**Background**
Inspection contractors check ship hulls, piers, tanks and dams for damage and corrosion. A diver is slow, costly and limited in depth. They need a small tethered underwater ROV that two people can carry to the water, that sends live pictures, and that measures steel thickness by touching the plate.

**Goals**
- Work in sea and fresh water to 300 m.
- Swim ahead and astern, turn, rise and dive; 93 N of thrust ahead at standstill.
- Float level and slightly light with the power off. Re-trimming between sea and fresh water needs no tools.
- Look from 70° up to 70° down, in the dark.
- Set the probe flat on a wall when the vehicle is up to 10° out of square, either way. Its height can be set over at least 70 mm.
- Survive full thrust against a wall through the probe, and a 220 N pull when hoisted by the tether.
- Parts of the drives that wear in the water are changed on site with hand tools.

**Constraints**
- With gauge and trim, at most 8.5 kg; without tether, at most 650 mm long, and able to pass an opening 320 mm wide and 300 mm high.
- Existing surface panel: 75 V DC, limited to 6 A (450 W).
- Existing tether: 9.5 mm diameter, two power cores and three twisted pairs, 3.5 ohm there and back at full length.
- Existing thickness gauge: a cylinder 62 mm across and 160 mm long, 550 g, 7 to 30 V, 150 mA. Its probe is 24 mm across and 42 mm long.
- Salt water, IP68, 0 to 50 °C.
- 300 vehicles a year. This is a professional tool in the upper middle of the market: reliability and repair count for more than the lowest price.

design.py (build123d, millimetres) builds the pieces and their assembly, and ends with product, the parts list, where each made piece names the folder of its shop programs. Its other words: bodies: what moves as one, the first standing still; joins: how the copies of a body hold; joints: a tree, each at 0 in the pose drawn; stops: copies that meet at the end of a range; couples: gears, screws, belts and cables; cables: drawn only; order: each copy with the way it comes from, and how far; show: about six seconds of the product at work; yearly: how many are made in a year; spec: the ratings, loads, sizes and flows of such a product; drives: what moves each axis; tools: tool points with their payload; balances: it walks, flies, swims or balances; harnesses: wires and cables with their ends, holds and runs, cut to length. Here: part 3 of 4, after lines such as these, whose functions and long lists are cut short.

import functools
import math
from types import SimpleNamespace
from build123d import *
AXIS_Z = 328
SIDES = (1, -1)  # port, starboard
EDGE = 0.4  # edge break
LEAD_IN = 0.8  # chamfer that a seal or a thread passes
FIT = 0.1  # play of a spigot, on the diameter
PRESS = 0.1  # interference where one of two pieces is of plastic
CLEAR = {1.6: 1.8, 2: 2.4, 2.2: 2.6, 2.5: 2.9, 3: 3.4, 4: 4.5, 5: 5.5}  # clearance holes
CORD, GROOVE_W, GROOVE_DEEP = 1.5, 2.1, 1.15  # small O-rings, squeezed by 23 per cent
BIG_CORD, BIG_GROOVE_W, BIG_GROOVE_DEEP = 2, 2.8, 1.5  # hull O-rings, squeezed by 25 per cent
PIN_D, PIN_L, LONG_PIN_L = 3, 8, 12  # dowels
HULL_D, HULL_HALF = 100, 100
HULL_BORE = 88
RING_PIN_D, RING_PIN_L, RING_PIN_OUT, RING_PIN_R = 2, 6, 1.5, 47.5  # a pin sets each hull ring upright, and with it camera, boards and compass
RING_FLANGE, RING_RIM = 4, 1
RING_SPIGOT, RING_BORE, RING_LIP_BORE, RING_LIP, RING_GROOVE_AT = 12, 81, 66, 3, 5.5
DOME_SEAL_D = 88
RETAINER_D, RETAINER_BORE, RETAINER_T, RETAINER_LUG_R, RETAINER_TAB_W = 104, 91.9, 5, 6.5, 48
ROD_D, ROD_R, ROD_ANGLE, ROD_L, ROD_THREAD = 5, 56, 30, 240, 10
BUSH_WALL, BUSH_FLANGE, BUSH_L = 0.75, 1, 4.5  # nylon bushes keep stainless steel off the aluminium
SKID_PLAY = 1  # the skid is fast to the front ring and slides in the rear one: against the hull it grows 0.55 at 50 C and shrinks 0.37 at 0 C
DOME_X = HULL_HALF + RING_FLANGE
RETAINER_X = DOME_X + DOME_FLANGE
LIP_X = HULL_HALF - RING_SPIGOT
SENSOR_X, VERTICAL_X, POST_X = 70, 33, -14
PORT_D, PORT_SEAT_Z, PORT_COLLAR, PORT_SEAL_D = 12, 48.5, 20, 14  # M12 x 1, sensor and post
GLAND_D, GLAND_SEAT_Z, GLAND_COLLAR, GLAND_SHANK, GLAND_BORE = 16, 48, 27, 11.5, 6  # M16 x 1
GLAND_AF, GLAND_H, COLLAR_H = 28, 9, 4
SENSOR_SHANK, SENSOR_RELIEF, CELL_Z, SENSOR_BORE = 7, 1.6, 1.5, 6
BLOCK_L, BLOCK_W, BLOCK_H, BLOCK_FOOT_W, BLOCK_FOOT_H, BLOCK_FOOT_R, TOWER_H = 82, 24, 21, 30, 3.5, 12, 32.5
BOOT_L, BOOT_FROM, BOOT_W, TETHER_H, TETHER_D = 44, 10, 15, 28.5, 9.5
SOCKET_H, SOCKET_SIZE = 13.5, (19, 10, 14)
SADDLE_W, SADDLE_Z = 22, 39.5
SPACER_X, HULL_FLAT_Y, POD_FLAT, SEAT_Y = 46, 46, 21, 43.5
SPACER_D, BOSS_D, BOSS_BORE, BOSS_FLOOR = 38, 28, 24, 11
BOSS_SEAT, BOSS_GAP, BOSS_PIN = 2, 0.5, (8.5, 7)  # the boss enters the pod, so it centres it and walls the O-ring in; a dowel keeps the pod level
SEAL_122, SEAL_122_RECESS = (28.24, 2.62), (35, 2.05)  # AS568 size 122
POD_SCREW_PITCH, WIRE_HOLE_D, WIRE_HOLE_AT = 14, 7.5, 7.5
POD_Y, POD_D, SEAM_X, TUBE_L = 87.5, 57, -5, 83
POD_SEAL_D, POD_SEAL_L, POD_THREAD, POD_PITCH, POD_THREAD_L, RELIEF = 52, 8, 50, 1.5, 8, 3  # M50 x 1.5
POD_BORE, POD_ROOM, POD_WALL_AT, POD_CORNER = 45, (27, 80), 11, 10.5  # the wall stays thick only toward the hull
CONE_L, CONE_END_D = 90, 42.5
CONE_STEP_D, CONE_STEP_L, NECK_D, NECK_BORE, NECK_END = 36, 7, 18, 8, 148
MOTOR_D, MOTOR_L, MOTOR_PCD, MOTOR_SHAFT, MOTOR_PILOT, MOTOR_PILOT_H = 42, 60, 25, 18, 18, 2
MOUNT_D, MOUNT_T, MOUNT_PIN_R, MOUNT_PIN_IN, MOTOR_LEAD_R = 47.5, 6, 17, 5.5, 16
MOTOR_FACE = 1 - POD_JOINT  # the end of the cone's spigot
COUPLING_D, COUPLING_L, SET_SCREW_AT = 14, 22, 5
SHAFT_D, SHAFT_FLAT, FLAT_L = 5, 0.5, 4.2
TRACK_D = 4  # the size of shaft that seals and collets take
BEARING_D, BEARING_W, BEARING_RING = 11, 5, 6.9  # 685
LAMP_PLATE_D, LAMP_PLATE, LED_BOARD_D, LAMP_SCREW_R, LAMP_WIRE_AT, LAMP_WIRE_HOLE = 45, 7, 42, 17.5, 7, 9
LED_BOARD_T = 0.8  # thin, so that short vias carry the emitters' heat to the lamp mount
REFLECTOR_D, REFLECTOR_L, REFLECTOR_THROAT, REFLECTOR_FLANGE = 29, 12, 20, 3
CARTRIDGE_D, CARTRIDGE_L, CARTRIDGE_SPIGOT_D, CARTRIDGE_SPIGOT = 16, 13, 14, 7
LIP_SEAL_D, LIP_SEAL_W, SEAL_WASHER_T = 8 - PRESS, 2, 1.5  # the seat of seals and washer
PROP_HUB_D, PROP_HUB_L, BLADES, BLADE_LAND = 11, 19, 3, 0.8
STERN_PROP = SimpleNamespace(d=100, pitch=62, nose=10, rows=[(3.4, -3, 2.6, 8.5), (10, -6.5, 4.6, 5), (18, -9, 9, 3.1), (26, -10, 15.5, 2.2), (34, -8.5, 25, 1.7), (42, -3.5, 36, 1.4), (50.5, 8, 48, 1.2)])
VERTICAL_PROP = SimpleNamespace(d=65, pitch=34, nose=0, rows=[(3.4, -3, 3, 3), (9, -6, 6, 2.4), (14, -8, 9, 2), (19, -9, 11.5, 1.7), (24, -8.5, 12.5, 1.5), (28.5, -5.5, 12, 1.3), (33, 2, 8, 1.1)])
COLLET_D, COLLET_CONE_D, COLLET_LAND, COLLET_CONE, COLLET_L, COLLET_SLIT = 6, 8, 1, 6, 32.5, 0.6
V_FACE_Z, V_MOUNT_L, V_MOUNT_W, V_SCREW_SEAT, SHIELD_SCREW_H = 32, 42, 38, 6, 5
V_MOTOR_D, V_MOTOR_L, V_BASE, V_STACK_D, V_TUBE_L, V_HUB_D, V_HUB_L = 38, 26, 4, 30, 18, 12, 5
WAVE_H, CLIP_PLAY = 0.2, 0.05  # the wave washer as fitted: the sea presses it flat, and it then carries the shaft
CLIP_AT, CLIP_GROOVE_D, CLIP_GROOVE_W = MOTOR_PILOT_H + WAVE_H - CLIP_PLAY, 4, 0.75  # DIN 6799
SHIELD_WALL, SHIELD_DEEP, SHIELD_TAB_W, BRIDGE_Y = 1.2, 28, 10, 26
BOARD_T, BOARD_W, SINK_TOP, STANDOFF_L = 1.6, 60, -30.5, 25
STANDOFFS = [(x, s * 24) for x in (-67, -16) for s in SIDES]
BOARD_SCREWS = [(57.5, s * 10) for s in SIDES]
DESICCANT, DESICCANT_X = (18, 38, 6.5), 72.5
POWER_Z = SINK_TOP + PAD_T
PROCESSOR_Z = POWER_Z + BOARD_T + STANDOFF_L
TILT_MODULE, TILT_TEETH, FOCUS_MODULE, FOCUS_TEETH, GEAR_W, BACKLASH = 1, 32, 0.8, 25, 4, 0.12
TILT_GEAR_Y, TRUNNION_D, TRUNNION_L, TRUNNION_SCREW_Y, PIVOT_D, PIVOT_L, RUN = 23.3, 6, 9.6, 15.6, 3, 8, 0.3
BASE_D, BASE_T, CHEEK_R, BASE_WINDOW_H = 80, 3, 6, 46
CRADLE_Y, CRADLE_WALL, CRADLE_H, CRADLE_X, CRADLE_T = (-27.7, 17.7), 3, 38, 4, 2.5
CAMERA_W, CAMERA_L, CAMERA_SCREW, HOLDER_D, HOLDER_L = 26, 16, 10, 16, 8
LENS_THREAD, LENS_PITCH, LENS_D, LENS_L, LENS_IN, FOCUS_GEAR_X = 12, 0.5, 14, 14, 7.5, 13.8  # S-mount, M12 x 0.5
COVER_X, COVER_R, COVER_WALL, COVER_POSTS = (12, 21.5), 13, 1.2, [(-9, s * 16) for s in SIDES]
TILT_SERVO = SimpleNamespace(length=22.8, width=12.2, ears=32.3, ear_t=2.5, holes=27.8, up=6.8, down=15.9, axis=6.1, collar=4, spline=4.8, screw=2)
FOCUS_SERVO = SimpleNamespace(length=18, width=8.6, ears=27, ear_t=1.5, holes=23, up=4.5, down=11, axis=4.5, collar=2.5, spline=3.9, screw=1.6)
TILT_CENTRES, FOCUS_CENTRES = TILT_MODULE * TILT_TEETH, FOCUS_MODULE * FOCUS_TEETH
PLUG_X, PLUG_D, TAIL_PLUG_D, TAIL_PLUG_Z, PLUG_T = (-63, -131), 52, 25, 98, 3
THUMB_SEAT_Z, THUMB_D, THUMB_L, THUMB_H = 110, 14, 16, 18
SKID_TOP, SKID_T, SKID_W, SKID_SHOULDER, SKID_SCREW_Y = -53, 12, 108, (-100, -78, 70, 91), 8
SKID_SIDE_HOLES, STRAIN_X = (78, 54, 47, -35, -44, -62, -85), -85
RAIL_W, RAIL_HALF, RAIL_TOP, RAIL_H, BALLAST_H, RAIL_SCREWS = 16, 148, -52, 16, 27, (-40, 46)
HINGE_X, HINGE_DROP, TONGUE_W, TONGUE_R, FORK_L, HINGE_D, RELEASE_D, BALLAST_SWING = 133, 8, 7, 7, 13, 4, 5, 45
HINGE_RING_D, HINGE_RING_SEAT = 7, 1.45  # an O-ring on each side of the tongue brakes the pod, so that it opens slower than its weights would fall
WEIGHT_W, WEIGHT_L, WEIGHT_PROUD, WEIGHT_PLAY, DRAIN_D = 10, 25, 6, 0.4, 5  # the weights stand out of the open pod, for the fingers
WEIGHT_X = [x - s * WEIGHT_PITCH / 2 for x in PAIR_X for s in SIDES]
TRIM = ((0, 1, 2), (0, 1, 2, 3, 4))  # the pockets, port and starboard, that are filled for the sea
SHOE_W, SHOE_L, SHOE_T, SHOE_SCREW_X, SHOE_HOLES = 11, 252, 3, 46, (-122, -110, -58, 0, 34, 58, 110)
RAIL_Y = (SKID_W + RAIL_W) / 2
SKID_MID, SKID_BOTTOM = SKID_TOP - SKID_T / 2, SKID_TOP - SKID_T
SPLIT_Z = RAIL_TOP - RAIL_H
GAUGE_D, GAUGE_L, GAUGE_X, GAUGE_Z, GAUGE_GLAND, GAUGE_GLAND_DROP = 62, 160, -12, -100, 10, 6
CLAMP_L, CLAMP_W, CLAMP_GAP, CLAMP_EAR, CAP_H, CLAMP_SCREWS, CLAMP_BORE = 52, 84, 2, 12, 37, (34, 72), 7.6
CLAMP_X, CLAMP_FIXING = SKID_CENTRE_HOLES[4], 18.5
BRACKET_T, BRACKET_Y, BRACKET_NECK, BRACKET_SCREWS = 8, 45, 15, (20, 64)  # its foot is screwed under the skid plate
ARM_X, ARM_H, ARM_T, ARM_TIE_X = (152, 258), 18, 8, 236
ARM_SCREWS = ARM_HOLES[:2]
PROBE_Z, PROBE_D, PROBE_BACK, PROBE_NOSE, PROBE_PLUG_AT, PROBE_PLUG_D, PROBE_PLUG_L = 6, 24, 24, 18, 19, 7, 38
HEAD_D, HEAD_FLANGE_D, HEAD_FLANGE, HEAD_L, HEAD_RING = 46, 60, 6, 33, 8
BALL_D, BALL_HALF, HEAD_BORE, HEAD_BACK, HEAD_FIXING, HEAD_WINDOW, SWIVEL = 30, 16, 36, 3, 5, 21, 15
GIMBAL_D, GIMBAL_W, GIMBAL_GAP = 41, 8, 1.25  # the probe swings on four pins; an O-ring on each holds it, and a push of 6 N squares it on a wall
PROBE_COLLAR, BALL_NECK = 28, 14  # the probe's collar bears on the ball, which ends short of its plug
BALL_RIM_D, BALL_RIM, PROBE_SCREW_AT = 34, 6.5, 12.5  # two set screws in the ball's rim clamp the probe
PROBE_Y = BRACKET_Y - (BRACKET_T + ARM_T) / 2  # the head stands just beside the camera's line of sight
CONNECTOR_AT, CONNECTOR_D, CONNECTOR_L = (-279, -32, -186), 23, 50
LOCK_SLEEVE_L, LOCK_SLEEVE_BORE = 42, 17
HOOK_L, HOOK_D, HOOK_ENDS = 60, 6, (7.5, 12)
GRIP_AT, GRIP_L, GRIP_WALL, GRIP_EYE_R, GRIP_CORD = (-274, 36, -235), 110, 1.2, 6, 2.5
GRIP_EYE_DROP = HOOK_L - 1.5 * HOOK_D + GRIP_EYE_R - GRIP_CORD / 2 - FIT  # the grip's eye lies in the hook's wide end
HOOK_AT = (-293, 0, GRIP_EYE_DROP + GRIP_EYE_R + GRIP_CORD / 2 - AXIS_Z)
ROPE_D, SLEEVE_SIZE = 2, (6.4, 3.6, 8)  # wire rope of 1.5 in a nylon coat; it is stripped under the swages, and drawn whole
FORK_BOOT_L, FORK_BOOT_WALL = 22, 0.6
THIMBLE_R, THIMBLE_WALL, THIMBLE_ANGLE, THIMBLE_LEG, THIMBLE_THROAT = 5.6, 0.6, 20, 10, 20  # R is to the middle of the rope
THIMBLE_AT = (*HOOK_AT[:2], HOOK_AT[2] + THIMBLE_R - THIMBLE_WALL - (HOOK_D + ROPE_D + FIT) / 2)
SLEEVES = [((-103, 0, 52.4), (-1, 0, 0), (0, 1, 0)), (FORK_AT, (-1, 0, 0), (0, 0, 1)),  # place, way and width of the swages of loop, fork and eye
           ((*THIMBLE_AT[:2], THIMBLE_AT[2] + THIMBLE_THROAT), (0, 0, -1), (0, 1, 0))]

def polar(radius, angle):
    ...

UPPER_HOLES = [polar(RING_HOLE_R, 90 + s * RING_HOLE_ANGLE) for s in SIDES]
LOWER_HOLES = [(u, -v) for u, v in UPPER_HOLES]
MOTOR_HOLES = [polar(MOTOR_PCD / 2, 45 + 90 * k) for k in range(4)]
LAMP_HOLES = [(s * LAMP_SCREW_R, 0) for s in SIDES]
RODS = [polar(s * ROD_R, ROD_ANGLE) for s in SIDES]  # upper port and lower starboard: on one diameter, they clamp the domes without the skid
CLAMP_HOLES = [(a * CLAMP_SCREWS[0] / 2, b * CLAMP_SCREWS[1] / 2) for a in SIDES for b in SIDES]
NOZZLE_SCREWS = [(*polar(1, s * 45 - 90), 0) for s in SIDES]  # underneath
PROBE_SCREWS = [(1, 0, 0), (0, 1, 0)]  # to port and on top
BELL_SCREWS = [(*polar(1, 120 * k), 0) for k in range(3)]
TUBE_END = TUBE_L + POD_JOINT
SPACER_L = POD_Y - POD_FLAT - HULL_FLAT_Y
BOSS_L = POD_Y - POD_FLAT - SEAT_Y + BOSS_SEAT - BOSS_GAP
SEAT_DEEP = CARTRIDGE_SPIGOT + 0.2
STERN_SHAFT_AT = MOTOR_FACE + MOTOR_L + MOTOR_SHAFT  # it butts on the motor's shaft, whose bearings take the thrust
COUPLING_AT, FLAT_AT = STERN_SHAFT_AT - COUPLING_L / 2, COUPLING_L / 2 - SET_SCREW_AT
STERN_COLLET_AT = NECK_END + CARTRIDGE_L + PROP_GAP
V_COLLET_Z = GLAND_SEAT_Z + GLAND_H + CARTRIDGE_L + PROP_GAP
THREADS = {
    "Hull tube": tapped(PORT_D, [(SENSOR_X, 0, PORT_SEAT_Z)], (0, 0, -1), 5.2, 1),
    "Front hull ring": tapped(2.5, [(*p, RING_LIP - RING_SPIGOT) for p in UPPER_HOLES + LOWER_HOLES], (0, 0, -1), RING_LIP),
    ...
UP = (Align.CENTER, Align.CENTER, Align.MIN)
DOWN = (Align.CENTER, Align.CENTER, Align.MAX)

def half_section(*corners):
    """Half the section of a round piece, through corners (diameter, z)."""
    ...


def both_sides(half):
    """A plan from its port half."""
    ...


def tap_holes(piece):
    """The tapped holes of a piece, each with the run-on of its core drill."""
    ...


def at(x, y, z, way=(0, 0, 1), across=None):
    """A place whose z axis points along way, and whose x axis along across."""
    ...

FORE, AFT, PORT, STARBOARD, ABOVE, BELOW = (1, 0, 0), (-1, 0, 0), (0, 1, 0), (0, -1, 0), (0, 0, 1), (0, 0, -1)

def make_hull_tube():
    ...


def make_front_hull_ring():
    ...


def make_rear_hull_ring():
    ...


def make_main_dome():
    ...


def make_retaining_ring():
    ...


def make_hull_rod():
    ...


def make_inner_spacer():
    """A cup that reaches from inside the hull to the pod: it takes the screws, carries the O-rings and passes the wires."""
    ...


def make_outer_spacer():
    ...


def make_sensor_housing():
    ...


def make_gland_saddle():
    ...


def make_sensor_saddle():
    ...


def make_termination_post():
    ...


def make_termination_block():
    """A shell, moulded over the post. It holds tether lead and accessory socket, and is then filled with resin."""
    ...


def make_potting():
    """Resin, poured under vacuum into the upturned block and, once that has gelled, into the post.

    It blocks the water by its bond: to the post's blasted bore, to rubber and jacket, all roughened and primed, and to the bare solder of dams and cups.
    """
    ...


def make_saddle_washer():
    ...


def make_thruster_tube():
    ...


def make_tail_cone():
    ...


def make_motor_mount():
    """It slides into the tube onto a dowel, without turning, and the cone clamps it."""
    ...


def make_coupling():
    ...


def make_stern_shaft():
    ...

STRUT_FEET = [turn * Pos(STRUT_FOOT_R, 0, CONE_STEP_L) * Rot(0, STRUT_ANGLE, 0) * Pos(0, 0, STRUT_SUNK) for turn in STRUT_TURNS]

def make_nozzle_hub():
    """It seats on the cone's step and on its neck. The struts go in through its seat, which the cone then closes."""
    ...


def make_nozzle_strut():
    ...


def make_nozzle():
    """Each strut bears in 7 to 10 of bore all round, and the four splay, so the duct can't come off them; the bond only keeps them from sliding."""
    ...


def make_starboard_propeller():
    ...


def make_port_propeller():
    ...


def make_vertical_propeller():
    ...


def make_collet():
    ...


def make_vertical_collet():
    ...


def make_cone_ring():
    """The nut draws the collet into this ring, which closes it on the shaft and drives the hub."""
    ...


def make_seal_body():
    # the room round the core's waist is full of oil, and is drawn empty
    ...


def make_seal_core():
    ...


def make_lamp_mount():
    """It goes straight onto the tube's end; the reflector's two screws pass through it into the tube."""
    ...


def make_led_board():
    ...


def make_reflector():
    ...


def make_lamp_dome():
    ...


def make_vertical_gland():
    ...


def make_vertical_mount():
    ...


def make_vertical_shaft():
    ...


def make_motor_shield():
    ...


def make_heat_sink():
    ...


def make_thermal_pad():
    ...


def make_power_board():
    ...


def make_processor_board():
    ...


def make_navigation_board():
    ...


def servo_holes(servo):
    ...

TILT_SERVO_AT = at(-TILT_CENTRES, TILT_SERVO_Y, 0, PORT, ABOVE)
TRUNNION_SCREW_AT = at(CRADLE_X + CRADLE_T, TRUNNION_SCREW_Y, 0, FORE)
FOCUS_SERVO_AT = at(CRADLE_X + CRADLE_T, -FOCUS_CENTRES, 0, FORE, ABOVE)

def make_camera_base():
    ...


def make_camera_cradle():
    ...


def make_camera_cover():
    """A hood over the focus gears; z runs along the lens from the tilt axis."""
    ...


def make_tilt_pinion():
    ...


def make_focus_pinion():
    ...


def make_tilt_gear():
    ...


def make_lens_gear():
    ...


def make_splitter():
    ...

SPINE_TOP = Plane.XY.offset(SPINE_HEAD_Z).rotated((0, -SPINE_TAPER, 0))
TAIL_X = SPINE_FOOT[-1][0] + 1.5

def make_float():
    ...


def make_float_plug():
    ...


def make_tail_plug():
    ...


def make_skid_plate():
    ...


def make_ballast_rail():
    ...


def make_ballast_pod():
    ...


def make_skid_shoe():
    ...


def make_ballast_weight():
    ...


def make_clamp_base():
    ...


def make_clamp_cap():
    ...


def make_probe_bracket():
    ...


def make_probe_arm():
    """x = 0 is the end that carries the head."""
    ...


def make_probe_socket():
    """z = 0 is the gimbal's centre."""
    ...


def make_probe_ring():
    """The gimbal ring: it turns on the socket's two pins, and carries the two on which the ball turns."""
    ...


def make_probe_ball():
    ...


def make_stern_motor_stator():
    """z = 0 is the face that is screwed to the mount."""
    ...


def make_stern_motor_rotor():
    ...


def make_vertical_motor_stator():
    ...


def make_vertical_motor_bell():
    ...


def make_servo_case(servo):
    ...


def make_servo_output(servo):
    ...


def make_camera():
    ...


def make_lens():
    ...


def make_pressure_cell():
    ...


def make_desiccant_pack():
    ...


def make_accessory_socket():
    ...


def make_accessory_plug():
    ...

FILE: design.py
def make_tether_plug():
    """The lead's moulded plug in its locking sleeve; z = 0 is the face that mates."""
    with BuildPart() as plug:
        revolve(half_section((0, -12), (TETHER_D + 4, -12), (TETHER_D + 4, 0), (CONNECTOR_D, 0, -1), (CONNECTOR_D, LOCK_SLEEVE_L, -EDGE), (LOCK_SLEEVE_BORE, LOCK_SLEEVE_L),
                             (LOCK_SLEEVE_BORE, LOCK_SLEEVE_L - 4), (TETHER_D + 5, LOCK_SLEEVE_L - 4), (TETHER_D + 2, CONNECTOR_L), (0, CONNECTOR_L)), Axis.Z)
        with Locations((0, 0, CONNECTOR_L / 2 - 6)):  # flutes for the fingers
            with PolarLocations(CONNECTOR_D / 2 + 1.2, 12, 15):
                Cylinder(2, CONNECTOR_L, align=UP, mode=Mode.SUBTRACT)
    return plug.part


def make_tether_socket():
    with BuildPart() as socket:
        revolve(half_section((0, 12), (TETHER_D + 4, 12), (TETHER_D + 4, 0), (CONNECTOR_D - 3, 0, -1), (CONNECTOR_D - 3, 20, 3), (TETHER_D + 3, CONNECTOR_L), (0, CONNECTOR_L)), Axis.Z)
    return socket.part


def make_snap_hook():
    """DIN 5299 C; it hangs from its small end at z = 0."""
    small, wide = HOOK_ENDS
    side = HOOK_L - HOOK_D - small - wide  # one side is the gate, drawn shut
    with BuildPart() as hook:
        for z, r, half in ((-small, small, Keep.TOP), (-small - side, wide, Keep.BOTTOM)):
            add(Solid.make_torus(r, HOOK_D / 2, Plane.XZ.shift_origin((0, 0, z))).split(Plane.XY.offset(z), half))
        for s in SIDES:
            extrude(Face(Wire.make_circle(HOOK_D / 2, Plane((s * small, 0, -small)))), math.hypot(wide - small, side), (s * (wide - small), 0, -side))
    return hook.part


def make_tether_grip():
    """A braided sleeve, seized onto the tether, that tightens as it is pulled; z = 0 is the end that its eye leaves."""
    eye = Vector(HOOK_AT) - Vector(GRIP_AT) - Vector(0, 0, GRIP_EYE_DROP)
    root, throat = Vector(0, -(TETHER_D + GRIP_CORD) / 2 - EDGE, 3), eye + Vector(0, *polar(GRIP_EYE_R, 45))
    with BuildPart() as grip:
        add(make_ring(TETHER_D, TETHER_D + 2 * GRIP_WALL, GRIP_L))
        add(make_ring(TETHER_D, TETHER_D + 2 * GRIP_CORD + 2, 8))
        extrude(Face(Wire.make_circle(GRIP_CORD / 2 - FIT, Plane(root, z_dir=throat - root))), (throat - root).length)
        with Locations(at(*eye, FORE)):
            Torus(GRIP_EYE_R, GRIP_CORD / 2)
    return grip.part


def make_rope_sleeve():
    width, height, length = SLEEVE_SIZE
    with BuildPart() as sleeve:
        with BuildSketch():
            SlotOverall(width, height)
            SlotOverall(2 * ROPE_D, ROPE_D, mode=Mode.SUBTRACT)
        extrude(amount=length / 2, both=True)
    return sleeve.part


def make_fork_boot():
    width, height, length = SLEEVE_SIZE
    ends, swage = (FORK_BOOT_L / 2, 2 * ROPE_D, ROPE_D), (length / 2 + FORK_BOOT_WALL, width, height)
    with BuildPart() as boot:
        for s, (z, wide, high) in ((-1, ends), (-1, swage), (1, swage), (1, ends)):
            with BuildSketch(Plane.XY.offset(s * z)):
                SlotOverall(wide + 2 * FORK_BOOT_WALL, high + 2 * FORK_BOOT_WALL)
        loft(ruled=True)
        for z, wide, high in (ends, (length / 2, width, height)):
            with BuildSketch():
                SlotOverall(wide, high)
            extrude(amount=z, both=True, mode=Mode.SUBTRACT)
    return boot.part


def thimble_plane(angle):
    """The plane square to the rope, where it has come so far round the thimble from its crown."""
    return Plane((0, *polar(THIMBLE_R, angle - 90)), x_dir=(0, *polar(1, angle - 90)), z_dir=(0, *polar(1, angle)))


def make_rope_thimble():
    """DIN 6899 A; z = 0 is the centre of its crown, which hangs down."""
    wrap = 90 + THIMBLE_ANGLE
    with BuildSketch() as score:
        Circle(ROPE_D / 2 + THIMBLE_WALL)
        Circle(ROPE_D / 2, mode=Mode.SUBTRACT)
        split(bisect_by=Plane.YZ, keep=Keep.BOTTOM)
    with BuildPart() as thimble:
        revolve(thimble_plane(-wrap) * score.face(), Axis.X, 2 * wrap)
        for s in SIDES:
            extrude(thimble_plane(s * wrap) * score.face(), THIMBLE_LEG, thimble_plane(s * wrap).z_dir * s)
    return thimble.part


def make_strain_eye():
    with BuildPart() as eye:
        Cylinder(5, 1.5, align=UP)
        with Locations((-10, 0)):
            Box(12, 3.6, 1.5, align=UP)
        with Locations((-12, 0)):
            Box(10, 3.6, 3.6, align=UP)
        Hole(CLEAR[4] / 2)
    return eye.part


def make_thickness_gauge():
    with BuildPart() as gauge:
        half = [(GAUGE_D, GAUGE_L / 2 - 24), (GAUGE_D - 1.5, GAUGE_L / 2 - 23), (GAUGE_D, GAUGE_L / 2 - 22), (GAUGE_D, GAUGE_L / 2 - 14, 3), (GAUGE_D - 24, GAUGE_L / 2, 2), (0, GAUGE_L / 2)]
        revolve(half_section(*both_sides(half)), Axis.Z)
        with Locations((0, -GAUGE_GLAND_DROP)):
            Cylinder(6.5, GAUGE_L + 2 * GAUGE_GLAND)
    return gauge.part


def make_probe():
    with BuildPart() as probe:
        revolve(half_section((0, -PROBE_BACK), (PROBE_D, -PROBE_BACK), (PROBE_D, BALL_HALF), (PROBE_COLLAR, BALL_HALF), (PROBE_COLLAR, PROBE_NOSE, -EDGE), (0, PROBE_NOSE)), Axis.Z)
        with Locations(at(0, PROBE_D / 2, -PROBE_PLUG_AT, PORT)):
            Hole(2.5, 7)
    return probe.part


def make_probe_plug():
    with BuildPart() as plug:
        revolve(half_section((0, -7), (5, -7), (5, 0), (PROBE_PLUG_D, 0), (PROBE_PLUG_D, PROBE_PLUG_L - 12), (5.5, PROBE_PLUG_L), (0, PROBE_PLUG_L)), Axis.Z)
    return plug.part


def make_lip_seal():
    with BuildPart() as seal:
        revolve(half_section((TRACK_D + 0.6, 0), (LIP_SEAL_D + PRESS, 0), (LIP_SEAL_D + PRESS, LIP_SEAL_W), (LIP_SEAL_D - 1.4, LIP_SEAL_W), (LIP_SEAL_D - 2, 0.9),
                             (TRACK_D + 1, LIP_SEAL_W - 0.2), (TRACK_D - 0.2, LIP_SEAL_W - 0.4)), Axis.Z)
    return seal.part


def make_release_pin():
    # a sprung ball just beyond the fork keeps it in, and isn't drawn
    with BuildPart() as pin:
        revolve(half_section((0, -RAIL_W - 3), (RELEASE_D, -RAIL_W - 3, -LEAD_IN), (RELEASE_D, 0), (8, 0), (8, 2), (11, 2, -EDGE), (11, 4.5, 1), (0, 4.5)), Axis.Z)
    return pin.part


def make_float_screw():
    with BuildPart() as screw:
        revolve(half_section((0, -THUMB_L), (5, -THUMB_L, -EDGE), (5, 0), (THUMB_D, 0), (THUMB_D, 2), (7, 2), (7, THUMB_H - 7), (11, THUMB_H - 7), (11, THUMB_H, 2), (0, THUMB_H)), Axis.Z)
    return screw.part


# ---------------------------------------------------------------- standard parts

PAN_HEADS = {1.6: (3.2, 1.3), 2: (4, 1.6), 2.2: (4.2, 1.8), 2.5: (5, 2.1), 3: (5.6, 2.4), 4: (8, 3.1)}  # ISO 7045


def make_pan_screw(d, length):
    head, high = PAN_HEADS[d]
    with BuildPart() as screw:
        revolve(half_section((0, -length), (d, -length, -d / 8), (d, 0), (head, 0), (head, high, high / 2), (0, high)), Axis.Z)
        with Locations((0, 0, high)):
            with PolarLocations(0, 2, angular_range=180):
                Box(head / 2, d / 5, high, mode=Mode.SUBTRACT)
    return screw.part


def hexagon_socket(af, z):
    with BuildSketch(Plane.XY.offset(z)) as socket:
        RegularPolygon(af / 2, 6, major_radius=False)
    return socket.sketch


def make_cap_screw(length):
    """ISO 4762 M4."""
    with BuildPart() as screw:
        revolve(half_section((0, -length), (4, -length, -0.5), (4, 0), (7, 0), (7, 4, -0.4), (0, 4)), Axis.Z)
        extrude(hexagon_socket(3, 4), -2.2, mode=Mode.SUBTRACT)
    return screw.part


def make_countersunk_screw(length):
    """ISO 10642 M4."""
    with BuildPart() as screw:
        revolve(half_section((0, -length), (4, -length, -0.4), (4, -2.48), (8.96, 0), (0, 0)), Axis.Z)
        extrude(hexagon_socket(2.5, 0), -1.7, mode=Mode.SUBTRACT)
    return screw.part


def make_set_screw(d, length):
    """ISO 4026."""
    with BuildPart() as screw:
        revolve(half_section((0, -length), (d, -length, -d / 8), (d, 0), (0, 0)), Axis.Z)
        extrude(hexagon_socket(d / 2, 0), -0.4 * length, mode=Mode.SUBTRACT)
    return screw.part


def make_acorn_nut(d, af):
    """DIN 1587."""
    with BuildPart() as nut:
        extrude(hexagon_socket(af, 0), 0.8 * d)
        revolve(half_section((0, 0), (0.95 * af, 0), (0.95 * af, 2 * d - 0.475 * af), -0.475 * af, (0, 2 * d)), Axis.Z)
        Hole(d / 2, 1.2 * d)
    return nut.part


def make_post_nut():
    """ISO 4035 M12 x 1."""
    with BuildPart() as nut:
        extrude(hexagon_socket(18, 0), 6)
        Hole(PORT_D / 2)
    return nut.part


def make_ring(bore, outside, thickness):
    """A washer, or a ring of a bearing."""
    with BuildPart() as ring:
        Cylinder(outside / 2, thickness, align=UP)
        Hole(bore / 2)
    return ring.part


def make_retaining_clip():
    """DIN 6799, groove 4."""
    with BuildPart() as clip:
        add(make_ring(CLIP_GROOVE_D, 9, 0.7))
        with Locations((4.5, 0)):
            Box(9, 3.3, 2, mode=Mode.SUBTRACT)
    return clip.part


def make_isolating_bush(d, length=BUSH_L):
    with BuildPart() as bush:
        revolve(half_section((d + FIT, -length), (d + 2 * BUSH_WALL, -length), (d + 2 * BUSH_WALL, 0), (d + 4.5, 0), (d + 4.5, BUSH_FLANGE), (d + FIT, BUSH_FLANGE)), Axis.Z)
    return bush.part


def make_o_ring(bore, cord):
    with BuildPart() as ring:
        Torus((bore + cord) / 2, cord / 2)
    return ring.part


def make_dowel(d, length):
    """ISO 2338."""
    with BuildPart() as dowel:
        revolve(half_section((0, 0), (d, 0, -d / 10), (d, length, -d / 10), (0, length)), Axis.Z)
    return dowel.part


def make_hinge_pin():
    """ISO 8742."""
    ridge, third = HINGE_D + PRESS, RAIL_W / 3  # the ridges beside its three grooves are drawn as one band
    with BuildPart() as pin:
        revolve(half_section((0, 0), (HINGE_D, 0, -EDGE), (HINGE_D, third), (ridge, third + 1), (ridge, 2 * third - 1), (HINGE_D, 2 * third), (HINGE_D, RAIL_W, -EDGE), (0, RAIL_W)), Axis.Z)
    return pin.part


def make_standoff():
    with BuildPart() as standoff:
        extrude(hexagon_socket(5.5, 0), STANDOFF_L)
        Cylinder(1.5, 6, align=DOWN)
        add(tap_holes("Standoff"), mode=Mode.SUBTRACT)
    return standoff.part


# ---------------------------------------------------------------- places

def put(x, y, z, way=ABOVE, across=None):
    return at(x, y, z + AXIS_Z, way, across)


def point(x, y, z):
    return [x, y, z + AXIS_Z]


def along(z):
    return Pos(0, 0, z)


HULL_ENDS = [put(HULL_HALF, 0, 0, FORE), put(-HULL_HALF, 0, 0, AFT)]
SPACERS = [put(SPACER_X, 0, 0, (0, s, 0)) for s in SIDES]
TUBES = [put(SEAM_X, s * POD_Y, 0, FORE, (0, s, 0)) for s in SIDES]
CONES = [put(SEAM_X, s * POD_Y, 0, AFT) for s in SIDES]
NOZZLE_SEATS = [c * at(0, 0, CONE_L + CONE_STEP_L / 2, way, ABOVE) * along(CONE_END_D / 2) for c in CONES for way in NOZZLE_SCREWS]
LAMPS = [put(SEAM_X + TUBE_END, s * POD_Y, 0, FORE, STARBOARD) for s in SIDES]
VERTICAL = put(VERTICAL_X, 0, V_FACE_Z)

CARTRIDGES = [c * along(NECK_END) for c in CONES] + [put(VERTICAL_X, 0, GLAND_SEAT_Z + GLAND_H)]
COLLETS = [c * along(STERN_COLLET_AT) for c in CONES] + [put(VERTICAL_X, 0, V_COLLET_Z)]
BEARINGS = [c * along(NECK_END - SEAT_DEEP - BEARING_W) for c in CONES] + [VERTICAL * along(z) for z in (MOTOR_PILOT_H - BEARING_W, -V_TUBE_L)]
PROPS = [c * along(COLLET_LAND + COLLET_CONE + kind.nose + PROP_HUB_L / 2) for c, kind in zip(COLLETS, (STERN_PROP, STERN_PROP, VERTICAL_PROP))]
POST, SENSOR = put(POST_X, 0, PORT_SEAT_Z), put(SENSOR_X, 0, PORT_SEAT_Z)
TILT = put(DOME_X, 0, 0)
SIGHT = put(DOME_X, 0, 0, FORE)
RAILS = [put(0, s * RAIL_Y, SPLIT_Z) for s in SIDES]
CLAMP = put(CLAMP_X, 0, GAUGE_Z)
CAP = put(CLAMP_X, 0, GAUGE_Z, BELOW)
HEAD = put(ARM_X[1] + HEAD_L, PROBE_Y, PROBE_Z, FORE)
GIMBAL_AXES = [HEAD * at(0, 0, 0, way) for way in (FORE, AFT, PORT, STARBOARD)]  # the socket's two, then the ring's
ROD_ENDS = [put(s * (RETAINER_X + RETAINER_T), y, z, (s, 0, 0)) for s in SIDES for y, z in RODS]
SKID_ENDS = [put(s * (RETAINER_X + RETAINER_T + play), k * SKID_SCREW_Y, SKID_MID, (s, 0, 0)) for s, play in zip(SIDES, (0, SKID_PLAY)) for k in SIDES]
SHOE_SEATS = [r * at(s * SHOE_SCREW_X, 0, -BALLAST_H - SHOE_T, BELOW) for r in RAILS for s in SIDES]
ARM_SEATS = [put(x, PROBE_Y - ARM_T / 2, PROBE_Z, STARBOARD) for x in ARM_SCREWS]
POD_SEATS = [put(SPACER_X + k * POD_SCREW_PITCH / 2, s * (SEAT_Y + BOSS_L - BOSS_FLOOR), 0, (0, -s, 0)) for s in SIDES for k in SIDES]
STRAIN = put(STRAIN_X, 0, SKID_BOTTOM, BELOW)
SWAGES = [put(*where, way, across) for where, way, across in SLEEVES]
FLIP = Rot(180, 0, 0)
WASHER_T = 0.8

if __name__ == "__main__":
    main_dome, retaining_ring, hull_rod = make_main_dome(), make_retaining_ring(), make_hull_rod()
    inner_spacer, outer_spacer, thruster_tube, tail_cone = make_inner_spacer(), make_outer_spacer(), make_thruster_tube(), make_tail_cone()
    motor_mount, stern_stator, stern_rotor, coupling, stern_shaft = make_motor_mount(), make_stern_motor_stator(), make_stern_motor_rotor(), make_coupling(), make_stern_shaft()
    nozzle, nozzle_hub, nozzle_strut, rope_sleeve = make_nozzle(), make_nozzle_hub(), make_nozzle_strut(), make_rope_sleeve()
    collet, cone_ring, seal_body, seal_core, lip_seal = make_collet(), make_cone_ring(), make_seal_body(), make_seal_core(), make_lip_seal()
    lamp_mount, led_board, reflector, lamp_dome = make_lamp_mount(), make_led_board(), make_reflector(), make_lamp_dome()
    ballast_rail, ballast_pod, skid_shoe, ballast_weight = make_ballast_rail(), make_ballast_pod(), make_skid_shoe(), make_ballast_weight()
    standoff, hinge_pin, release_pin, top_plug = make_standoff(), make_hinge_pin(), make_release_pin(), make_float_plug()
    pan, cap, countersunk, grub, acorn, ring, bush, o_ring, dowel = map(functools.cache, (
        make_pan_screw, make_cap_screw, make_countersunk_screw, make_set_screw, make_acorn_nut, make_ring, make_isolating_bush, make_o_ring, make_dowel))

    assembly = Compound(children=[
        put(0, 0, 0) * make_hull_tube(),  # Hull tube-1
        HULL_ENDS[0] * make_front_hull_ring(),  # Front hull ring-1
        HULL_ENDS[1] * make_rear_hull_ring(),  # Rear hull ring-1
        *[e * Pos(0, RING_PIN_R, RING_PIN_OUT - RING_PIN_L) * dowel(RING_PIN_D, RING_PIN_L) for e in HULL_ENDS],  # Ring pin
        *[e * along(-RING_GROOVE_AT) * o_ring(HULL_BORE - 2 * BIG_GROOVE_DEEP, BIG_CORD) for e in HULL_ENDS],  # Hull O-ring
        *[e * along(RING_FLANGE - BIG_GROOVE_DEEP / 2) * o_ring(DOME_SEAL_D, BIG_CORD) for e in HULL_ENDS],  # Dome O-ring
        *[e * along(RING_FLANGE) * main_dome for e in HULL_ENDS],  # Main dome
        *[put(x, 0, 0, FORE) * retaining_ring for x in (RETAINER_X, -RETAINER_X - RETAINER_T)],  # Retaining ring
        *[put(0, y, z, FORE) * hull_rod for y, z in RODS],  # Hull rod
        *[e * bush(ROD_D) for e in ROD_ENDS],  # Rod bush
        *[e * along(BUSH_FLANGE) * acorn(ROD_D, 8) for e in ROD_ENDS],  # Rod nut
        SENSOR * make_sensor_housing(),  # Sensor housing-1
        SENSOR * make_sensor_saddle(),  # Sensor saddle-1
        SENSOR * along(CELL_Z) * make_pressure_cell(),  # Pressure sensor-1
        *[p * along(-GROOVE_DEEP / 2) * o_ring(PORT_SEAL_D, CORD) for p in (SENSOR, POST)],  # Port O-ring
        POST * make_termination_post(),  # Termination post-1
        POST * make_termination_block(),  # Termination block-1
        POST * make_potting(),  # Potting-1
        put(POST_X, 0, SADDLE_Z) * make_saddle_washer(),  # Saddle washer-1
        put(POST_X, 0, SADDLE_Z, BELOW) * make_post_nut(),  # Post nut-1
        POST * at(-BLOCK_L, 0, SOCKET_H, AFT) * make_accessory_socket(),  # Accessory socket-1
        POST * at(-BLOCK_L, 0, SOCKET_H, AFT) * make_accessory_plug(),  # Accessory plug-1
        put(*CONNECTOR_AT) * make_tether_plug(),  # Tether plug-1
        put(*CONNECTOR_AT, BELOW) * make_tether_socket(),  # Tether socket-1
        put(*HOOK_AT) * make_snap_hook(),  # Snap hook-1
        put(*GRIP_AT) * make_tether_grip(),  # Tether grip-1
        *[p * rope_sleeve for p in SWAGES],  # Rope sleeve
        SWAGES[1] * make_fork_boot(),  # Fork boot-1
        put(*THIMBLE_AT) * make_rope_thimble(),  # Rope thimble-1

        *[p * along(SEAT_Y) * inner_spacer for p in SPACERS],  # Inner spacer
        *[p * Pos(*BOSS_PIN, SEAT_Y + BOSS_L - PIN_L / 2) * dowel(PIN_D, PIN_L) for p in SPACERS],  # Pod dowel
        *[p * along(HULL_FLAT_Y) * outer_spacer for p in SPACERS],  # Outer spacer
        *[p * along(HULL_FLAT_Y + y) * o_ring(*SEAL_122) for p in SPACERS for y in (SEAL_122_RECESS[1] / 2, SPACER_L - SEAL_122_RECESS[1] / 2)],  # Spacer O-ring
        *[p * ring(4.3, 9, WASHER_T) for p in POD_SEATS],  # Pod washer
        *[p * along(WASHER_T) * cap(20) for p in POD_SEATS],  # Pod screw, thread lock
        *[t * thruster_tube for t in TUBES],  # Thruster tube
        *[t * along(z) * o_ring(POD_SEAL_D - 2 * GROOVE_DEEP, CORD) for t in TUBES for z in (POD_SEAL_L / 2, TUBE_L + POD_SEAL_L / 2)],  # Pod O-ring
        *[c * tail_cone for c in CONES],  # Tail cone
        *[t * Pos(-MOUNT_PIN_R, 0, POD_ROOM[0] + MOUNT_PIN_IN - LONG_PIN_L) * dowel(PIN_D, LONG_PIN_L) for t in TUBES],  # Mount dowel
        *[c * along(MOTOR_FACE) * Rot(0, 180, 0) * motor_mount for c in CONES],  # Motor mount
        *[c * along(MOTOR_FACE) * stern_stator for c in CONES],  # Stern motor stator
        *[c * along(MOTOR_FACE) * stern_rotor for c in CONES],  # Stern motor rotor
        *[c * Pos(*p, MOTOR_FACE - MOUNT_T) * FLIP * pan(3, 10) for c in CONES for p in MOTOR_HOLES],  # Motor screw, thread lock
        *[c * along(COUPLING_AT) * coupling for c in CONES],  # Coupling
        *[c * at(COUPLING_D / 2, 0, COUPLING_AT + z, FORE) * grub(4, 5) for c in CONES for z in (SET_SCREW_AT, COUPLING_L - SET_SCREW_AT)],  # Coupling screw, thread lock
        *[c * along(STERN_SHAFT_AT) * stern_shaft for c in CONES],  # Stern shaft
        *[p * ring(SHAFT_D, BEARING_RING, BEARING_W) for p in BEARINGS],  # Bearing inner ring
        *[p * ring(BEARING_RING + FIT, BEARING_D, BEARING_W) for p in BEARINGS],  # Bearing outer ring
        *[c * along(CONE_L) * nozzle for c in CONES],  # Nozzle
        *[c * along(CONE_L) * nozzle_hub for c in CONES],  # Nozzle hub
        *[c * along(CONE_L) * foot * nozzle_strut for c in CONES for foot in STRUT_FEET],  # Nozzle strut
        *[p * pan(3, 8) for p in NOZZLE_SEATS],  # Nozzle screw
        *[p * lamp_mount for p in LAMPS],  # Lamp mount
        *[p * along(LAMP_PLATE) * led_board for p in LAMPS],  # LED board
        *[p * along(LAMP_PLATE + LED_BOARD_T) * reflector for p in LAMPS],  # Reflector
        *[p * Pos(*h, LAMP_PLATE + LED_BOARD_T + REFLECTOR_FLANGE) * pan(2.5, 16) for p in LAMPS for h in LAMP_HOLES],  # Lamp screw
        *[t * along(TUBE_L) * lamp_dome for t in TUBES],  # Lamp dome

        *[c * seal_body for c in CARTRIDGES],  # Seal body
        *[c * seal_core for c in CARTRIDGES],  # Seal core
        *[c * along(z) * lip_seal for c in CARTRIDGES for z in (SEAL_WASHER_T - CARTRIDGE_SPIGOT, CARTRIDGE_L - SEAL_WASHER_T - LIP_SEAL_W)],  # Lip seal
        *[c * along(CARTRIDGE_L - SEAL_WASHER_T) * ring(4.3, LIP_SEAL_D + PRESS, SEAL_WASHER_T) for c in CARTRIDGES],  # Seal washer
        *[c * along(-CARTRIDGE_SPIGOT / 2) * o_ring(CARTRIDGE_SPIGOT_D - 2 * GROOVE_DEEP, CORD) for c in CARTRIDGES],  # Cartridge O-ring
        *[c * collet for c in COLLETS[:2]],  # Collet
        COLLETS[2] * make_vertical_collet(),  # Vertical collet-1
        *[c * along(COLLET_LAND) * cone_ring for c in COLLETS],  # Cone ring
        PROPS[0] * Rot(0, 0, 75) * make_port_propeller(),  # Port propeller-1
        PROPS[1] * Rot(0, 0, 75) * make_starboard_propeller(),  # Starboard propeller-1
        PROPS[2] * make_vertical_propeller(),  # Vertical propeller-1
        *[p * along(PROP_HUB_L / 2) * acorn(COLLET_D, 10) for p in PROPS],  # Propeller nut

        put(VERTICAL_X, 0, GLAND_SEAT_Z) * make_vertical_gland(),  # Vertical gland-1
        put(VERTICAL_X, 0, GLAND_SEAT_Z) * make_gland_saddle(),  # Gland saddle-1
        put(VERTICAL_X, 0, GLAND_SEAT_Z - GROOVE_DEEP / 2) * o_ring(GLAND_D, CORD),  # Gland O-ring-1
        VERTICAL * make_vertical_mount(),  # Vertical mount-1
        VERTICAL * make_vertical_motor_stator(),  # Vertical motor stator-1
        VERTICAL * make_vertical_motor_bell(),  # Vertical motor bell-1
        VERTICAL * make_vertical_shaft(),  # Vertical shaft-1
        VERTICAL * along(MOTOR_PILOT_H) * ring(SHAFT_D + FIT, BEARING_RING, WAVE_H),  # Wave washer-1
        VERTICAL * along(CLIP_AT + CLIP_PLAY) * make_retaining_clip(),  # Retaining clip-1
        *[VERTICAL * at(0, 0, V_HUB_L / 2 - V_MOTOR_L, way, ABOVE) * along(SHAFT_D / 2 + 3 - SHAFT_FLAT * (k == 0)) * grub(3, 3) for k, way in enumerate(BELL_SCREWS)],  # Bell screw, thread lock
        *[VERTICAL * Pos(*p, V_SCREW_SEAT) * pan(3, 10) for p in MOTOR_HOLES],  # Vertical motor screw, thread lock
        VERTICAL * make_motor_shield(),  # Motor shield-1
        *[VERTICAL * at(s * (V_MOUNT_L / 2 + SHIELD_WALL + 0.3), 0, SHIELD_SCREW_H, (s, 0, 0)) * pan(2.5, 6) for s in SIDES],  # Shield screw

        put(0, 0, SINK_TOP) * make_heat_sink(),  # Heat sink-1
        put(0, 0, SINK_TOP) * make_thermal_pad(),  # Thermal pad-1
        put(0, 0, POWER_Z) * make_power_board(),  # Power board-1
        put(0, 0, PROCESSOR_Z) * make_processor_board(),  # Processor board-1
        *[put(*p, POWER_Z + BOARD_T) * standoff for p in STANDOFFS],  # Standoff
        *[put(*p, z + BOARD_T) * pan(3, 8) for z, holes in ((POWER_Z, BOARD_SCREWS), (PROCESSOR_Z, STANDOFFS)) for p in holes],  # Board screw
        *[HULL_ENDS[1] * Pos(*p, RING_LIP - RING_SPIGOT) * pan(2.5, 8) for p in LOWER_HOLES],  # Sink screw
        HULL_ENDS[1] * along(RING_LIP - RING_SPIGOT) * make_navigation_board(),  # Navigation board-1
        *[HULL_ENDS[1] * Pos(*p, RING_LIP - RING_SPIGOT + BOARD_T) * pan(2.5, 5) for p in UPPER_HOLES],  # Navigation screw
        put(DESICCANT_X, 0, SINK_TOP) * make_desiccant_pack(),  # Desiccant pack-1

        TILT * make_camera_base(),  # Camera base-1
        *[put(LIP_X - BASE_T, *p, AFT) * pan(2.5, 6) for p in UPPER_HOLES + LOWER_HOLES],  # Base screw
        TILT * make_camera_cradle(),  # Camera cradle-1
        SIGHT * make_camera_cover(),  # Camera cover-1
        SIGHT * along(CRADLE_X) * make_camera(),  # Camera-1
        SIGHT * along(FOCUS_GEAR_X) * make_lens(),  # Lens-1
        SIGHT * along(FOCUS_GEAR_X) * make_lens_gear(),  # Lens gear-1
        SIGHT * Pos(-FOCUS_CENTRES, 0, FOCUS_GEAR_X) * make_focus_pinion(),  # Focus pinion-1
        SIGHT * Pos(-FOCUS_CENTRES, 0, FOCUS_GEAR_X + GEAR_W) * pan(FOCUS_SERVO.screw, 4),  # Focus horn screw-1
        *[SIGHT * Pos(s * CAMERA_SCREW, s * CAMERA_SCREW, CRADLE_X + CRADLE_T) * pan(2, 6) for s in SIDES],  # Camera screw
        *[SIGHT * Pos(*p, CRADLE_X) * FLIP * pan(2.2, 9.5) for p in COVER_POSTS],  # Cover screw
        TILT * FOCUS_SERVO_AT * make_servo_case(FOCUS_SERVO),  # Focus servo case-1
        TILT * FOCUS_SERVO_AT * make_servo_output(FOCUS_SERVO),  # Focus servo output-1
        TILT * TILT_SERVO_AT * make_servo_case(TILT_SERVO),  # Tilt servo case-1
        TILT * TILT_SERVO_AT * make_servo_output(TILT_SERVO),  # Tilt servo output-1
        *[TILT * p * Pos(*h, servo.ear_t) * pan(2.2, 9.5) for p, servo in ((FOCUS_SERVO_AT, FOCUS_SERVO), (TILT_SERVO_AT, TILT_SERVO)) for h in servo_holes(servo)],  # Servo screw
        TILT * at(0, TILT_GEAR_Y, 0, PORT) * make_tilt_gear(),  # Tilt gear-1
        TILT * TRUNNION_SCREW_AT * pan(2, 10),  # Trunnion screw-1
        TILT * at(-TILT_CENTRES, TILT_GEAR_Y, 0, PORT) * Rot(0, 0, 180 / TILT_TEETH) * make_tilt_pinion(),  # Tilt pinion-1
        TILT * at(-TILT_CENTRES, TILT_GEAR_Y + GEAR_W, 0, PORT) * pan(TILT_SERVO.screw, 4),  # Tilt horn screw-1
        TILT * at(0, CRADLE_Y[0] + CRADLE_WALL, 0, STARBOARD) * dowel(PIVOT_D, PIVOT_L),  # Tilt pivot pin-1

        put(0, 0, 0) * make_splitter(),  # Splitter-1
        put(0, 0, 0) * make_float(),  # Float-1
        *[put(0, 0, 0) * SPINE_TOP.location * Pos(x, 0, 0.5 - PLUG_T) * top_plug for x in PLUG_X],  # Float plug
        put(TAIL_X + PLUG_T - 1, 0, TAIL_PLUG_Z, AFT) * make_tail_plug(),  # Tail plug-1
        put(POST_X, 0, THUMB_SEAT_Z) * make_float_screw(),  # Float screw-1

        put(0, 0, SKID_MID) * make_skid_plate(),  # Skid plate-1
        *[e * bush(4) for e in SKID_ENDS[:2]],  # Skid bush
        *[e * bush(4, RETAINER_T + 2 * SKID_PLAY) for e in SKID_ENDS[2:]],  # Sliding bush
        *[e * along(BUSH_FLANGE) * pan(4, 20) for e in SKID_ENDS],  # Skid screw
        *[r * ballast_rail for r in RAILS],  # Ballast rail
        *[put(x, s * (RAIL_Y + RAIL_W / 2), SKID_MID, (0, s, 0)) * pan(4, 25) for s in SIDES for x in RAIL_SCREWS],  # Rail screw
        *[r * ballast_pod for r in RAILS],  # Ballast pod
        *[r * at(-HINGE_X, -RAIL_W / 2, -HINGE_DROP, PORT) * hinge_pin for r in RAILS],  # Hinge pin
        *[r * at(-HINGE_X, s * (TONGUE_W - HINGE_RING_SEAT + RUN / 2) / 2, -HINGE_DROP, PORT) * o_ring(HINGE_RING_D, BIG_CORD) for r in RAILS for s in SIDES],  # Hinge friction ring
        *[r * at(HINGE_X, s * RAIL_W / 2, -HINGE_DROP, (0, s, 0)) * release_pin for r, s in zip(RAILS, SIDES)],  # Release pin
        *[r * Pos(WEIGHT_X[k], 0, WEIGHT_PROUD - WEIGHT_L / 2) * ballast_weight for r, pockets in zip(RAILS, TRIM) for k in pockets],  # Ballast weight
        *[r * along(-BALLAST_H - SHOE_T) * skid_shoe for r in RAILS],  # Skid shoe
        *[p * ring(4.3, 9, WASHER_T) for p in SHOE_SEATS],  # Shoe washer
        *[p * along(WASHER_T) * pan(4, 12) for p in SHOE_SEATS],  # Shoe screw
        STRAIN * make_strain_eye(),  # Strain eye-1
        STRAIN * along(1.5) * ring(4.3, 12, 1),  # Strain washer-1
        STRAIN * along(2.5) * pan(4, 12),  # Strain screw-1

        put(GAUGE_X, 0, GAUGE_Z, FORE) * make_thickness_gauge(),  # Thickness gauge-1
        CLAMP * make_clamp_base(),  # Clamp base-1
        *[CLAMP * at(s * CLAMP_FIXING, 0, GAUGE_D / 2 + 0.2, BELOW) * countersunk(12) for s in SIDES],  # Clamp base screw
        CAP * make_clamp_cap(),  # Clamp cap-1
        *[CAP * Pos(*p, CLAMP_GAP / 2 + CLAMP_EAR) * cap(25) for p in CLAMP_HOLES],  # Clamp screw
        put(0, BRACKET_Y + BRACKET_T / 2, 0, STARBOARD) * make_probe_bracket(),  # Probe bracket-1
        *[put(x, BRACKET_Y, SKID_BOTTOM - BRACKET_NECK, BELOW) * pan(4, 25) for x in BRACKET_SCREWS],  # Bracket screw
        put(ARM_X[1], PROBE_Y, PROBE_Z, STARBOARD) * make_probe_arm(),  # Probe arm-1
        *[p * ring(4.3, 9, WASHER_T) for p in ARM_SEATS],  # Arm washer
        *[p * along(WASHER_T) * pan(4, 16) for p in ARM_SEATS],  # Arm screw
        HEAD * make_probe_socket(),  # Probe socket-1
        *[HEAD * Pos(0, s * HEAD_FIXING, HEAD_BACK - HEAD_L) * pan(3, 10) for s in SIDES],  # Socket screw
        HEAD * make_probe_ball(),  # Probe ball-1
        HEAD * make_probe(),  # Probe-1
        *[HEAD * at(0, 0, PROBE_SCREW_AT, way, ABOVE) * along(BALL_RIM_D / 2) * grub(3, 5) for way in PROBE_SCREWS],  # Probe screw
        HEAD * at(0, PROBE_D / 2, -PROBE_PLUG_AT, PORT) * make_probe_plug(),  # Probe plug-1
        *[a * along((d + GIMBAL_GAP) / 2 - FIT) * o_ring(PIN_D, CORD) for a, d in zip(GIMBAL_AXES, (GIMBAL_D, GIMBAL_D, BALL_D, BALL_D))],  # Friction ring
        HEAD * make_probe_ring(),  # Probe ring-1
        *[a * along(BALL_D / 2 + GIMBAL_GAP + RUN) * dowel(PIN_D, LONG_PIN_L) for a in GIMBAL_AXES[:2]],  # Outer gimbal pin
        *[a * along(PROBE_D / 2 + RUN) * dowel(PIN_D, PIN_L) for a in GIMBAL_AXES[2:]],  # Inner gimbal pin
    ])


# ---------------------------------------------------------------- product

ALUMINIUM, STAINLESS, ACETAL, NYLON = "aluminium 6061-T6", "stainless steel 316", "acetal (POM)", "PA6-GF30"
GREY, BLACK, MATT = "#4a4d4a hard anodised aluminium", "#222326 anodised aluminium", "black plastic"
MADE = {
    (ALUMINIUM, GREY): ["Hull tube", "Front hull ring", "Rear hull ring", "Retaining ring", "Inner spacer", "Outer spacer", "Thruster tube", "Tail cone"],
    (ALUMINIUM, BLACK): ["Sensor housing", "Vertical gland", "Lamp mount", "Nozzle strut", "Probe bracket", "Probe arm"],
    (ALUMINIUM, "aluminium"): ["Motor mount", "Vertical mount", "Saddle washer", "Reflector"],
    ("aluminium 6063-T6", "aluminium"): ["Heat sink"],
    (STAINLESS, "stainless steel"): ["Hull rod", "Termination post", "Coupling", "Stern shaft", "Vertical shaft", "Collet", "Vertical collet", "Cone ring", "Ballast weight"],
    ("brass C360", "brass"): ["Seal core"],
    ("acrylic", "clear"): ["Main dome", "Lamp dome", "Seal body"],
    ("PETG", "clear"): ["Splitter"],
    (NYLON, MATT): ["Nozzle", "Port propeller", "Starboard propeller", "Vertical propeller"],
    ("PA12", MATT): ["Motor shield", "Camera base", "Camera cradle", "Camera cover", "Gland saddle", "Sensor saddle"],
    (ACETAL, "white plastic"): ["Tilt gear", "Tilt pinion", "Lens gear", "Focus pinion"],
    (ACETAL, MATT): ["Clamp base", "Clamp cap", "Probe socket", "Probe ring", "Probe ball", "Skid plate", "Ballast rail", "Ballast pod", "Skid shoe"],
    ("ABS", MATT): ["Float plug", "Tail plug"],
    ("PVC", MATT): ["Nozzle hub"],
    ("rubber CR", "black rubber"): ["Termination block"],
    ("silicone", "grey rubber"): ["Thermal pad"],
    ("foam", "#f4dc00 plastic"): ["Float"],
    ("FR4", "green"): ["Power board", "Processor board", "Navigation board"],
    ("FR4", "white"): ["LED board"],
}
STAINLESS_PARTS = {
    "Rod nut": "DIN1587 M5", "Propeller nut": "DIN1587 M6", "Post nut": "ISO4035 M12x1", "Retaining clip": "DIN6799 4",
    "Pod screw, thread lock": "ISO4762 M4x20", "Skid screw": "ISO7045 M4x20",
    "Clamp screw": "ISO4762 M4x25", "Clamp base screw": "ISO10642 M4x12", "Rail screw": "ISO7045 M4x25", "Bracket screw": "ISO7045 M4x25",
    "Arm screw": "ISO7045 M4x16", "Shoe screw": "ISO7045 M4x12", "Strain screw": "ISO7045 M4x12",
    "Motor screw, thread lock": "ISO7045 M3x10", "Nozzle screw": "ISO7045 M3x8", "Board screw": "ISO7045 M3x8",
    "Vertical motor screw, thread lock": "ISO7045 M3x10", "Socket screw": "ISO7045 M3x10",
    "Lamp screw": "ISO7045 M2.5x16", "Sink screw": "ISO7045 M2.5x8", "Shield screw": "ISO7045 M2.5x6", "Navigation screw": "ISO7045 M2.5x5", "Base screw": "ISO7045 M2.5x6",
    "Trunnion screw": "ISO7045 M2x10", "Camera screw": "ISO7045 M2x6", "Tilt horn screw": "ISO7045 M2x4", "Focus horn screw": "ISO7045 M1.6x4", "Cover screw": "TAPPING 2.2x9.5", "Servo screw": "TAPPING 2.2x9.5",
    "Coupling screw, thread lock": "ISO4026 M4x5", "Bell screw, thread lock": "ISO4026 M3x3", "Probe screw": "ISO4026 M3x5", "Tilt pivot pin": "ISO2338 3x8",
    "Pod dowel": "ISO2338 3x8", "Mount dowel": "ISO2338 3x12", "Inner gimbal pin": "ISO2338 3x8", "Outer gimbal pin": "ISO2338 3x12",
    "Pod washer": "ISO7089 M4", "Shoe washer": "ISO7089 M4", "Arm washer": "ISO7089 M4",
    "Bearing inner ring": "BEARING 685", "Bearing outer ring": "BEARING 685",  # a push fit on the shaft; drawn without balls
}
# The hull, pod and cartridge rings are stretched onto their grooves, and are drawn so.
O_RINGS = {"Hull O-ring": "84x2", "Dome O-ring": "88x2", "Spacer O-ring": "28.24x2.62", "Pod O-ring": "49x1.5", "Gland O-ring": "16x1.5",
           "Port O-ring": "14x1.5", "Cartridge O-ring": "11.5x1.5", "Friction ring": "3x1.5", "Hinge friction ring": "7x2"}
STERN_MOTOR = "brushless outrunner motor 4260, stator 35 x 30, 75 KV for 48 to 75 V, 150 W, 0.4 N m, sensorless"
VERTICAL_MOTOR = "brushless outrunner motor 3826, 110 KV for 48 to 75 V, 60 W, sensorless, without shaft"
TILT_UNIT, FOCUS_UNIT = "micro servo 23 x 12 with potentiometer, 5 V, 0.18 N m", "sub-micro servo 18 x 9 with potentiometer, 5 V, 0.06 N m"

CONNECTOR = "wet-mate in-line connector, 8-way, 300 V 10 A, with locking sleeve"
UNITS = {  # name as sold, material, finish, grams
    "Stern motor stator": (STERN_MOTOR, "steel", "black paint", 185), "Stern motor rotor": (STERN_MOTOR, "steel", "steel", 95),
    "Vertical motor stator": (VERTICAL_MOTOR, "steel", "copper", 55), "Vertical motor bell": (VERTICAL_MOTOR, "steel", "black paint", 40),
    "Tilt servo case": (TILT_UNIT, "pa6, glass-filled", MATT, 12.7), "Tilt servo output": (TILT_UNIT, "brass", "brass", 0.7),
    "Focus servo case": (FOCUS_UNIT, "pa6, glass-filled", MATT, 4.6), "Focus servo output": (FOCUS_UNIT, "brass", "brass", 0.4),
    "Camera": ("colour board camera 26 x 26, composite video, 12 V 1.5 W, S-mount", "ABS", MATT, 18), "Lens": ("S-mount lens 3.6 mm", "glass", MATT, 6),
    "Pressure sensor": ("pressure and water temperature sensor, 40 bar, I2C, 3.3 V, 10 x 8", STAINLESS, "stainless steel", 4),
    "Desiccant pack": ("silica gel pack 4 g, self-adhesive", "silica gel", "white plastic", 4),
    "Potting": ("two-part polyurethane potting resin for subsea cables, with its primer", "resin", MATT, 24),
    "Accessory socket": ("wet-mate socket, 9-way, flat, with solder cups", "rubber CR", "black rubber", 8), "Accessory plug": ("wet-mate plug, 9-way, flat, moulded on its cable", "rubber CR", "black rubber", 20),
    "Tether plug": (CONNECTOR, "rubber CR", "black rubber", 30), "Tether socket": (CONNECTOR, "rubber CR", "black rubber", 20),
    "Snap hook": ("snap hook DIN 5299 C 60 x 6, stainless, 120 kg", STAINLESS, "stainless steel", 27),
    "Tether grip": ("braided aramid cable grip with one eye, for 8 to 10 mm cable, 2 kN", "fabric", "black fabric", 8),
    "Rope sleeve": ("oval swage sleeve for 1.5 mm wire rope", STAINLESS, "blackened steel", 1),
    "Rope thimble": ("thimble DIN 6899 A for 2 mm rope, stainless", STAINLESS, "stainless steel", 0.8),
    "Fork boot": ("adhesive-lined heat-shrink tube 9/3, 22 long", "TPE", "black rubber", 0.3),
    "Ring pin": ("nylon dowel pin 2 x 6", "PA6", "white plastic", 0.02),
    "Strain eye": ("swaged eye M4 for 1.5 mm wire rope", STAINLESS, "stainless steel", 2), "Strain washer": ("wide washer 4.3 x 12 x 1, stainless", STAINLESS, "stainless steel", 0.8),
    "Thickness gauge": ("ultrasonic thickness gauge for submersibles, 160 x 62, 7 to 30 V 150 mA", ACETAL, MATT, 550),
    "Probe": ("ultrasonic probe 2.25 MHz, 24 x 42, with membrane collar", STAINLESS, MATT, 60), "Probe plug": ("underwater coaxial plug with boot", STAINLESS, MATT, 6),
    "Lip seal": ("U-cup shaft seal 4 x 8 x 2", "rubber NBR", "black rubber", 0.1), "Seal washer": ("nylon washer 4.3 x 8 x 1.5", "PA6", "white plastic", 0.1),
    "Rod bush": ("nylon shoulder washer M5", "PA6", "white plastic", 0.2), "Skid bush": ("nylon shoulder washer M4", "PA6", "white plastic", 0.1),
    "Sliding bush": ("flanged plain bush 4 x 5.5 x 8, glass-filled nylon", NYLON, MATT, 0.2),
    "Wave washer": ("wave washer 5 x 7 for bearing preload, three waves, strip 0.1, free height 0.3", "stainless spring steel 301", "steel", 0.015),  # drawn flat, at its fitted height
    "Standoff": ("male-female hexagon standoff M3 x 25 + 6, 5.5 across flats", "brass", "nickel", 5),
    "Hinge pin": ("centre-grooved pin 4 x 16, ISO 8742, stainless", STAINLESS, "stainless steel", 1.6),
    "Release pin": ("detent pin 5 x 16 with button head", STAINLESS, "blackened steel", 5), "Float screw": ("nylon thumb screw M5 x 16", "PA6", "white plastic", 2),
}
PIECES = {name: {"folder": name.lower().replace(" ", "_"), "material": material, "finish": finish} for (material, finish), names in MADE.items() for name in names}
PIECES |= {name: {"bought": sold, "material": STAINLESS, "finish": "stainless steel"} for name, sold in STAINLESS_PARTS.items()}
PIECES |= {name: {"bought": f"ORING {size}", "material": "rubber NBR", "finish": "black rubber"} for name, size in O_RINGS.items()}
PIECES["Dome O-ring"]["material"] = "rubber NBR 50 Shore A"  # soft, so that two rods squeeze it all round under the acrylic
PIECES |= {name: dict(zip(("bought", "material", "finish", "grams"), unit)) for name, unit in UNITS.items()}
for name, threads in THREADS.items():
    PIECES[name]["threads"] = threads
SHAFT_COLLETS = ("Collet-1", "Collet-2", "Vertical collet-1")


def copies(name, *numbers):
    return [f"{name}-{n}" for n in numbers]


def step(names, way, travel=30):
    return {"put": [names] if isinstance(names, str) else names, "from": list(way), "travel": travel}


def way_of(place):
    return [round(v, 4) for v in Plane(place).z_dir]


def steer(names, *path):
    return {"put": [names] if isinstance(names, str) else names, "path": list(path)}


def group(name, first, steps, way=None, travel=None, path=None):
    """Builds a group aside, then fits it."""
    fit = steer(f"@{name}", *path) if path else step(f"@{name}", way, travel)
    return [{"group": name, "steps": [{"put": [first] if isinstance(first, str) else first}, *steps]}, fit]


def bearing(n):
    return [f"Bearing inner ring-{n}", f"Bearing outer ring-{n}"]
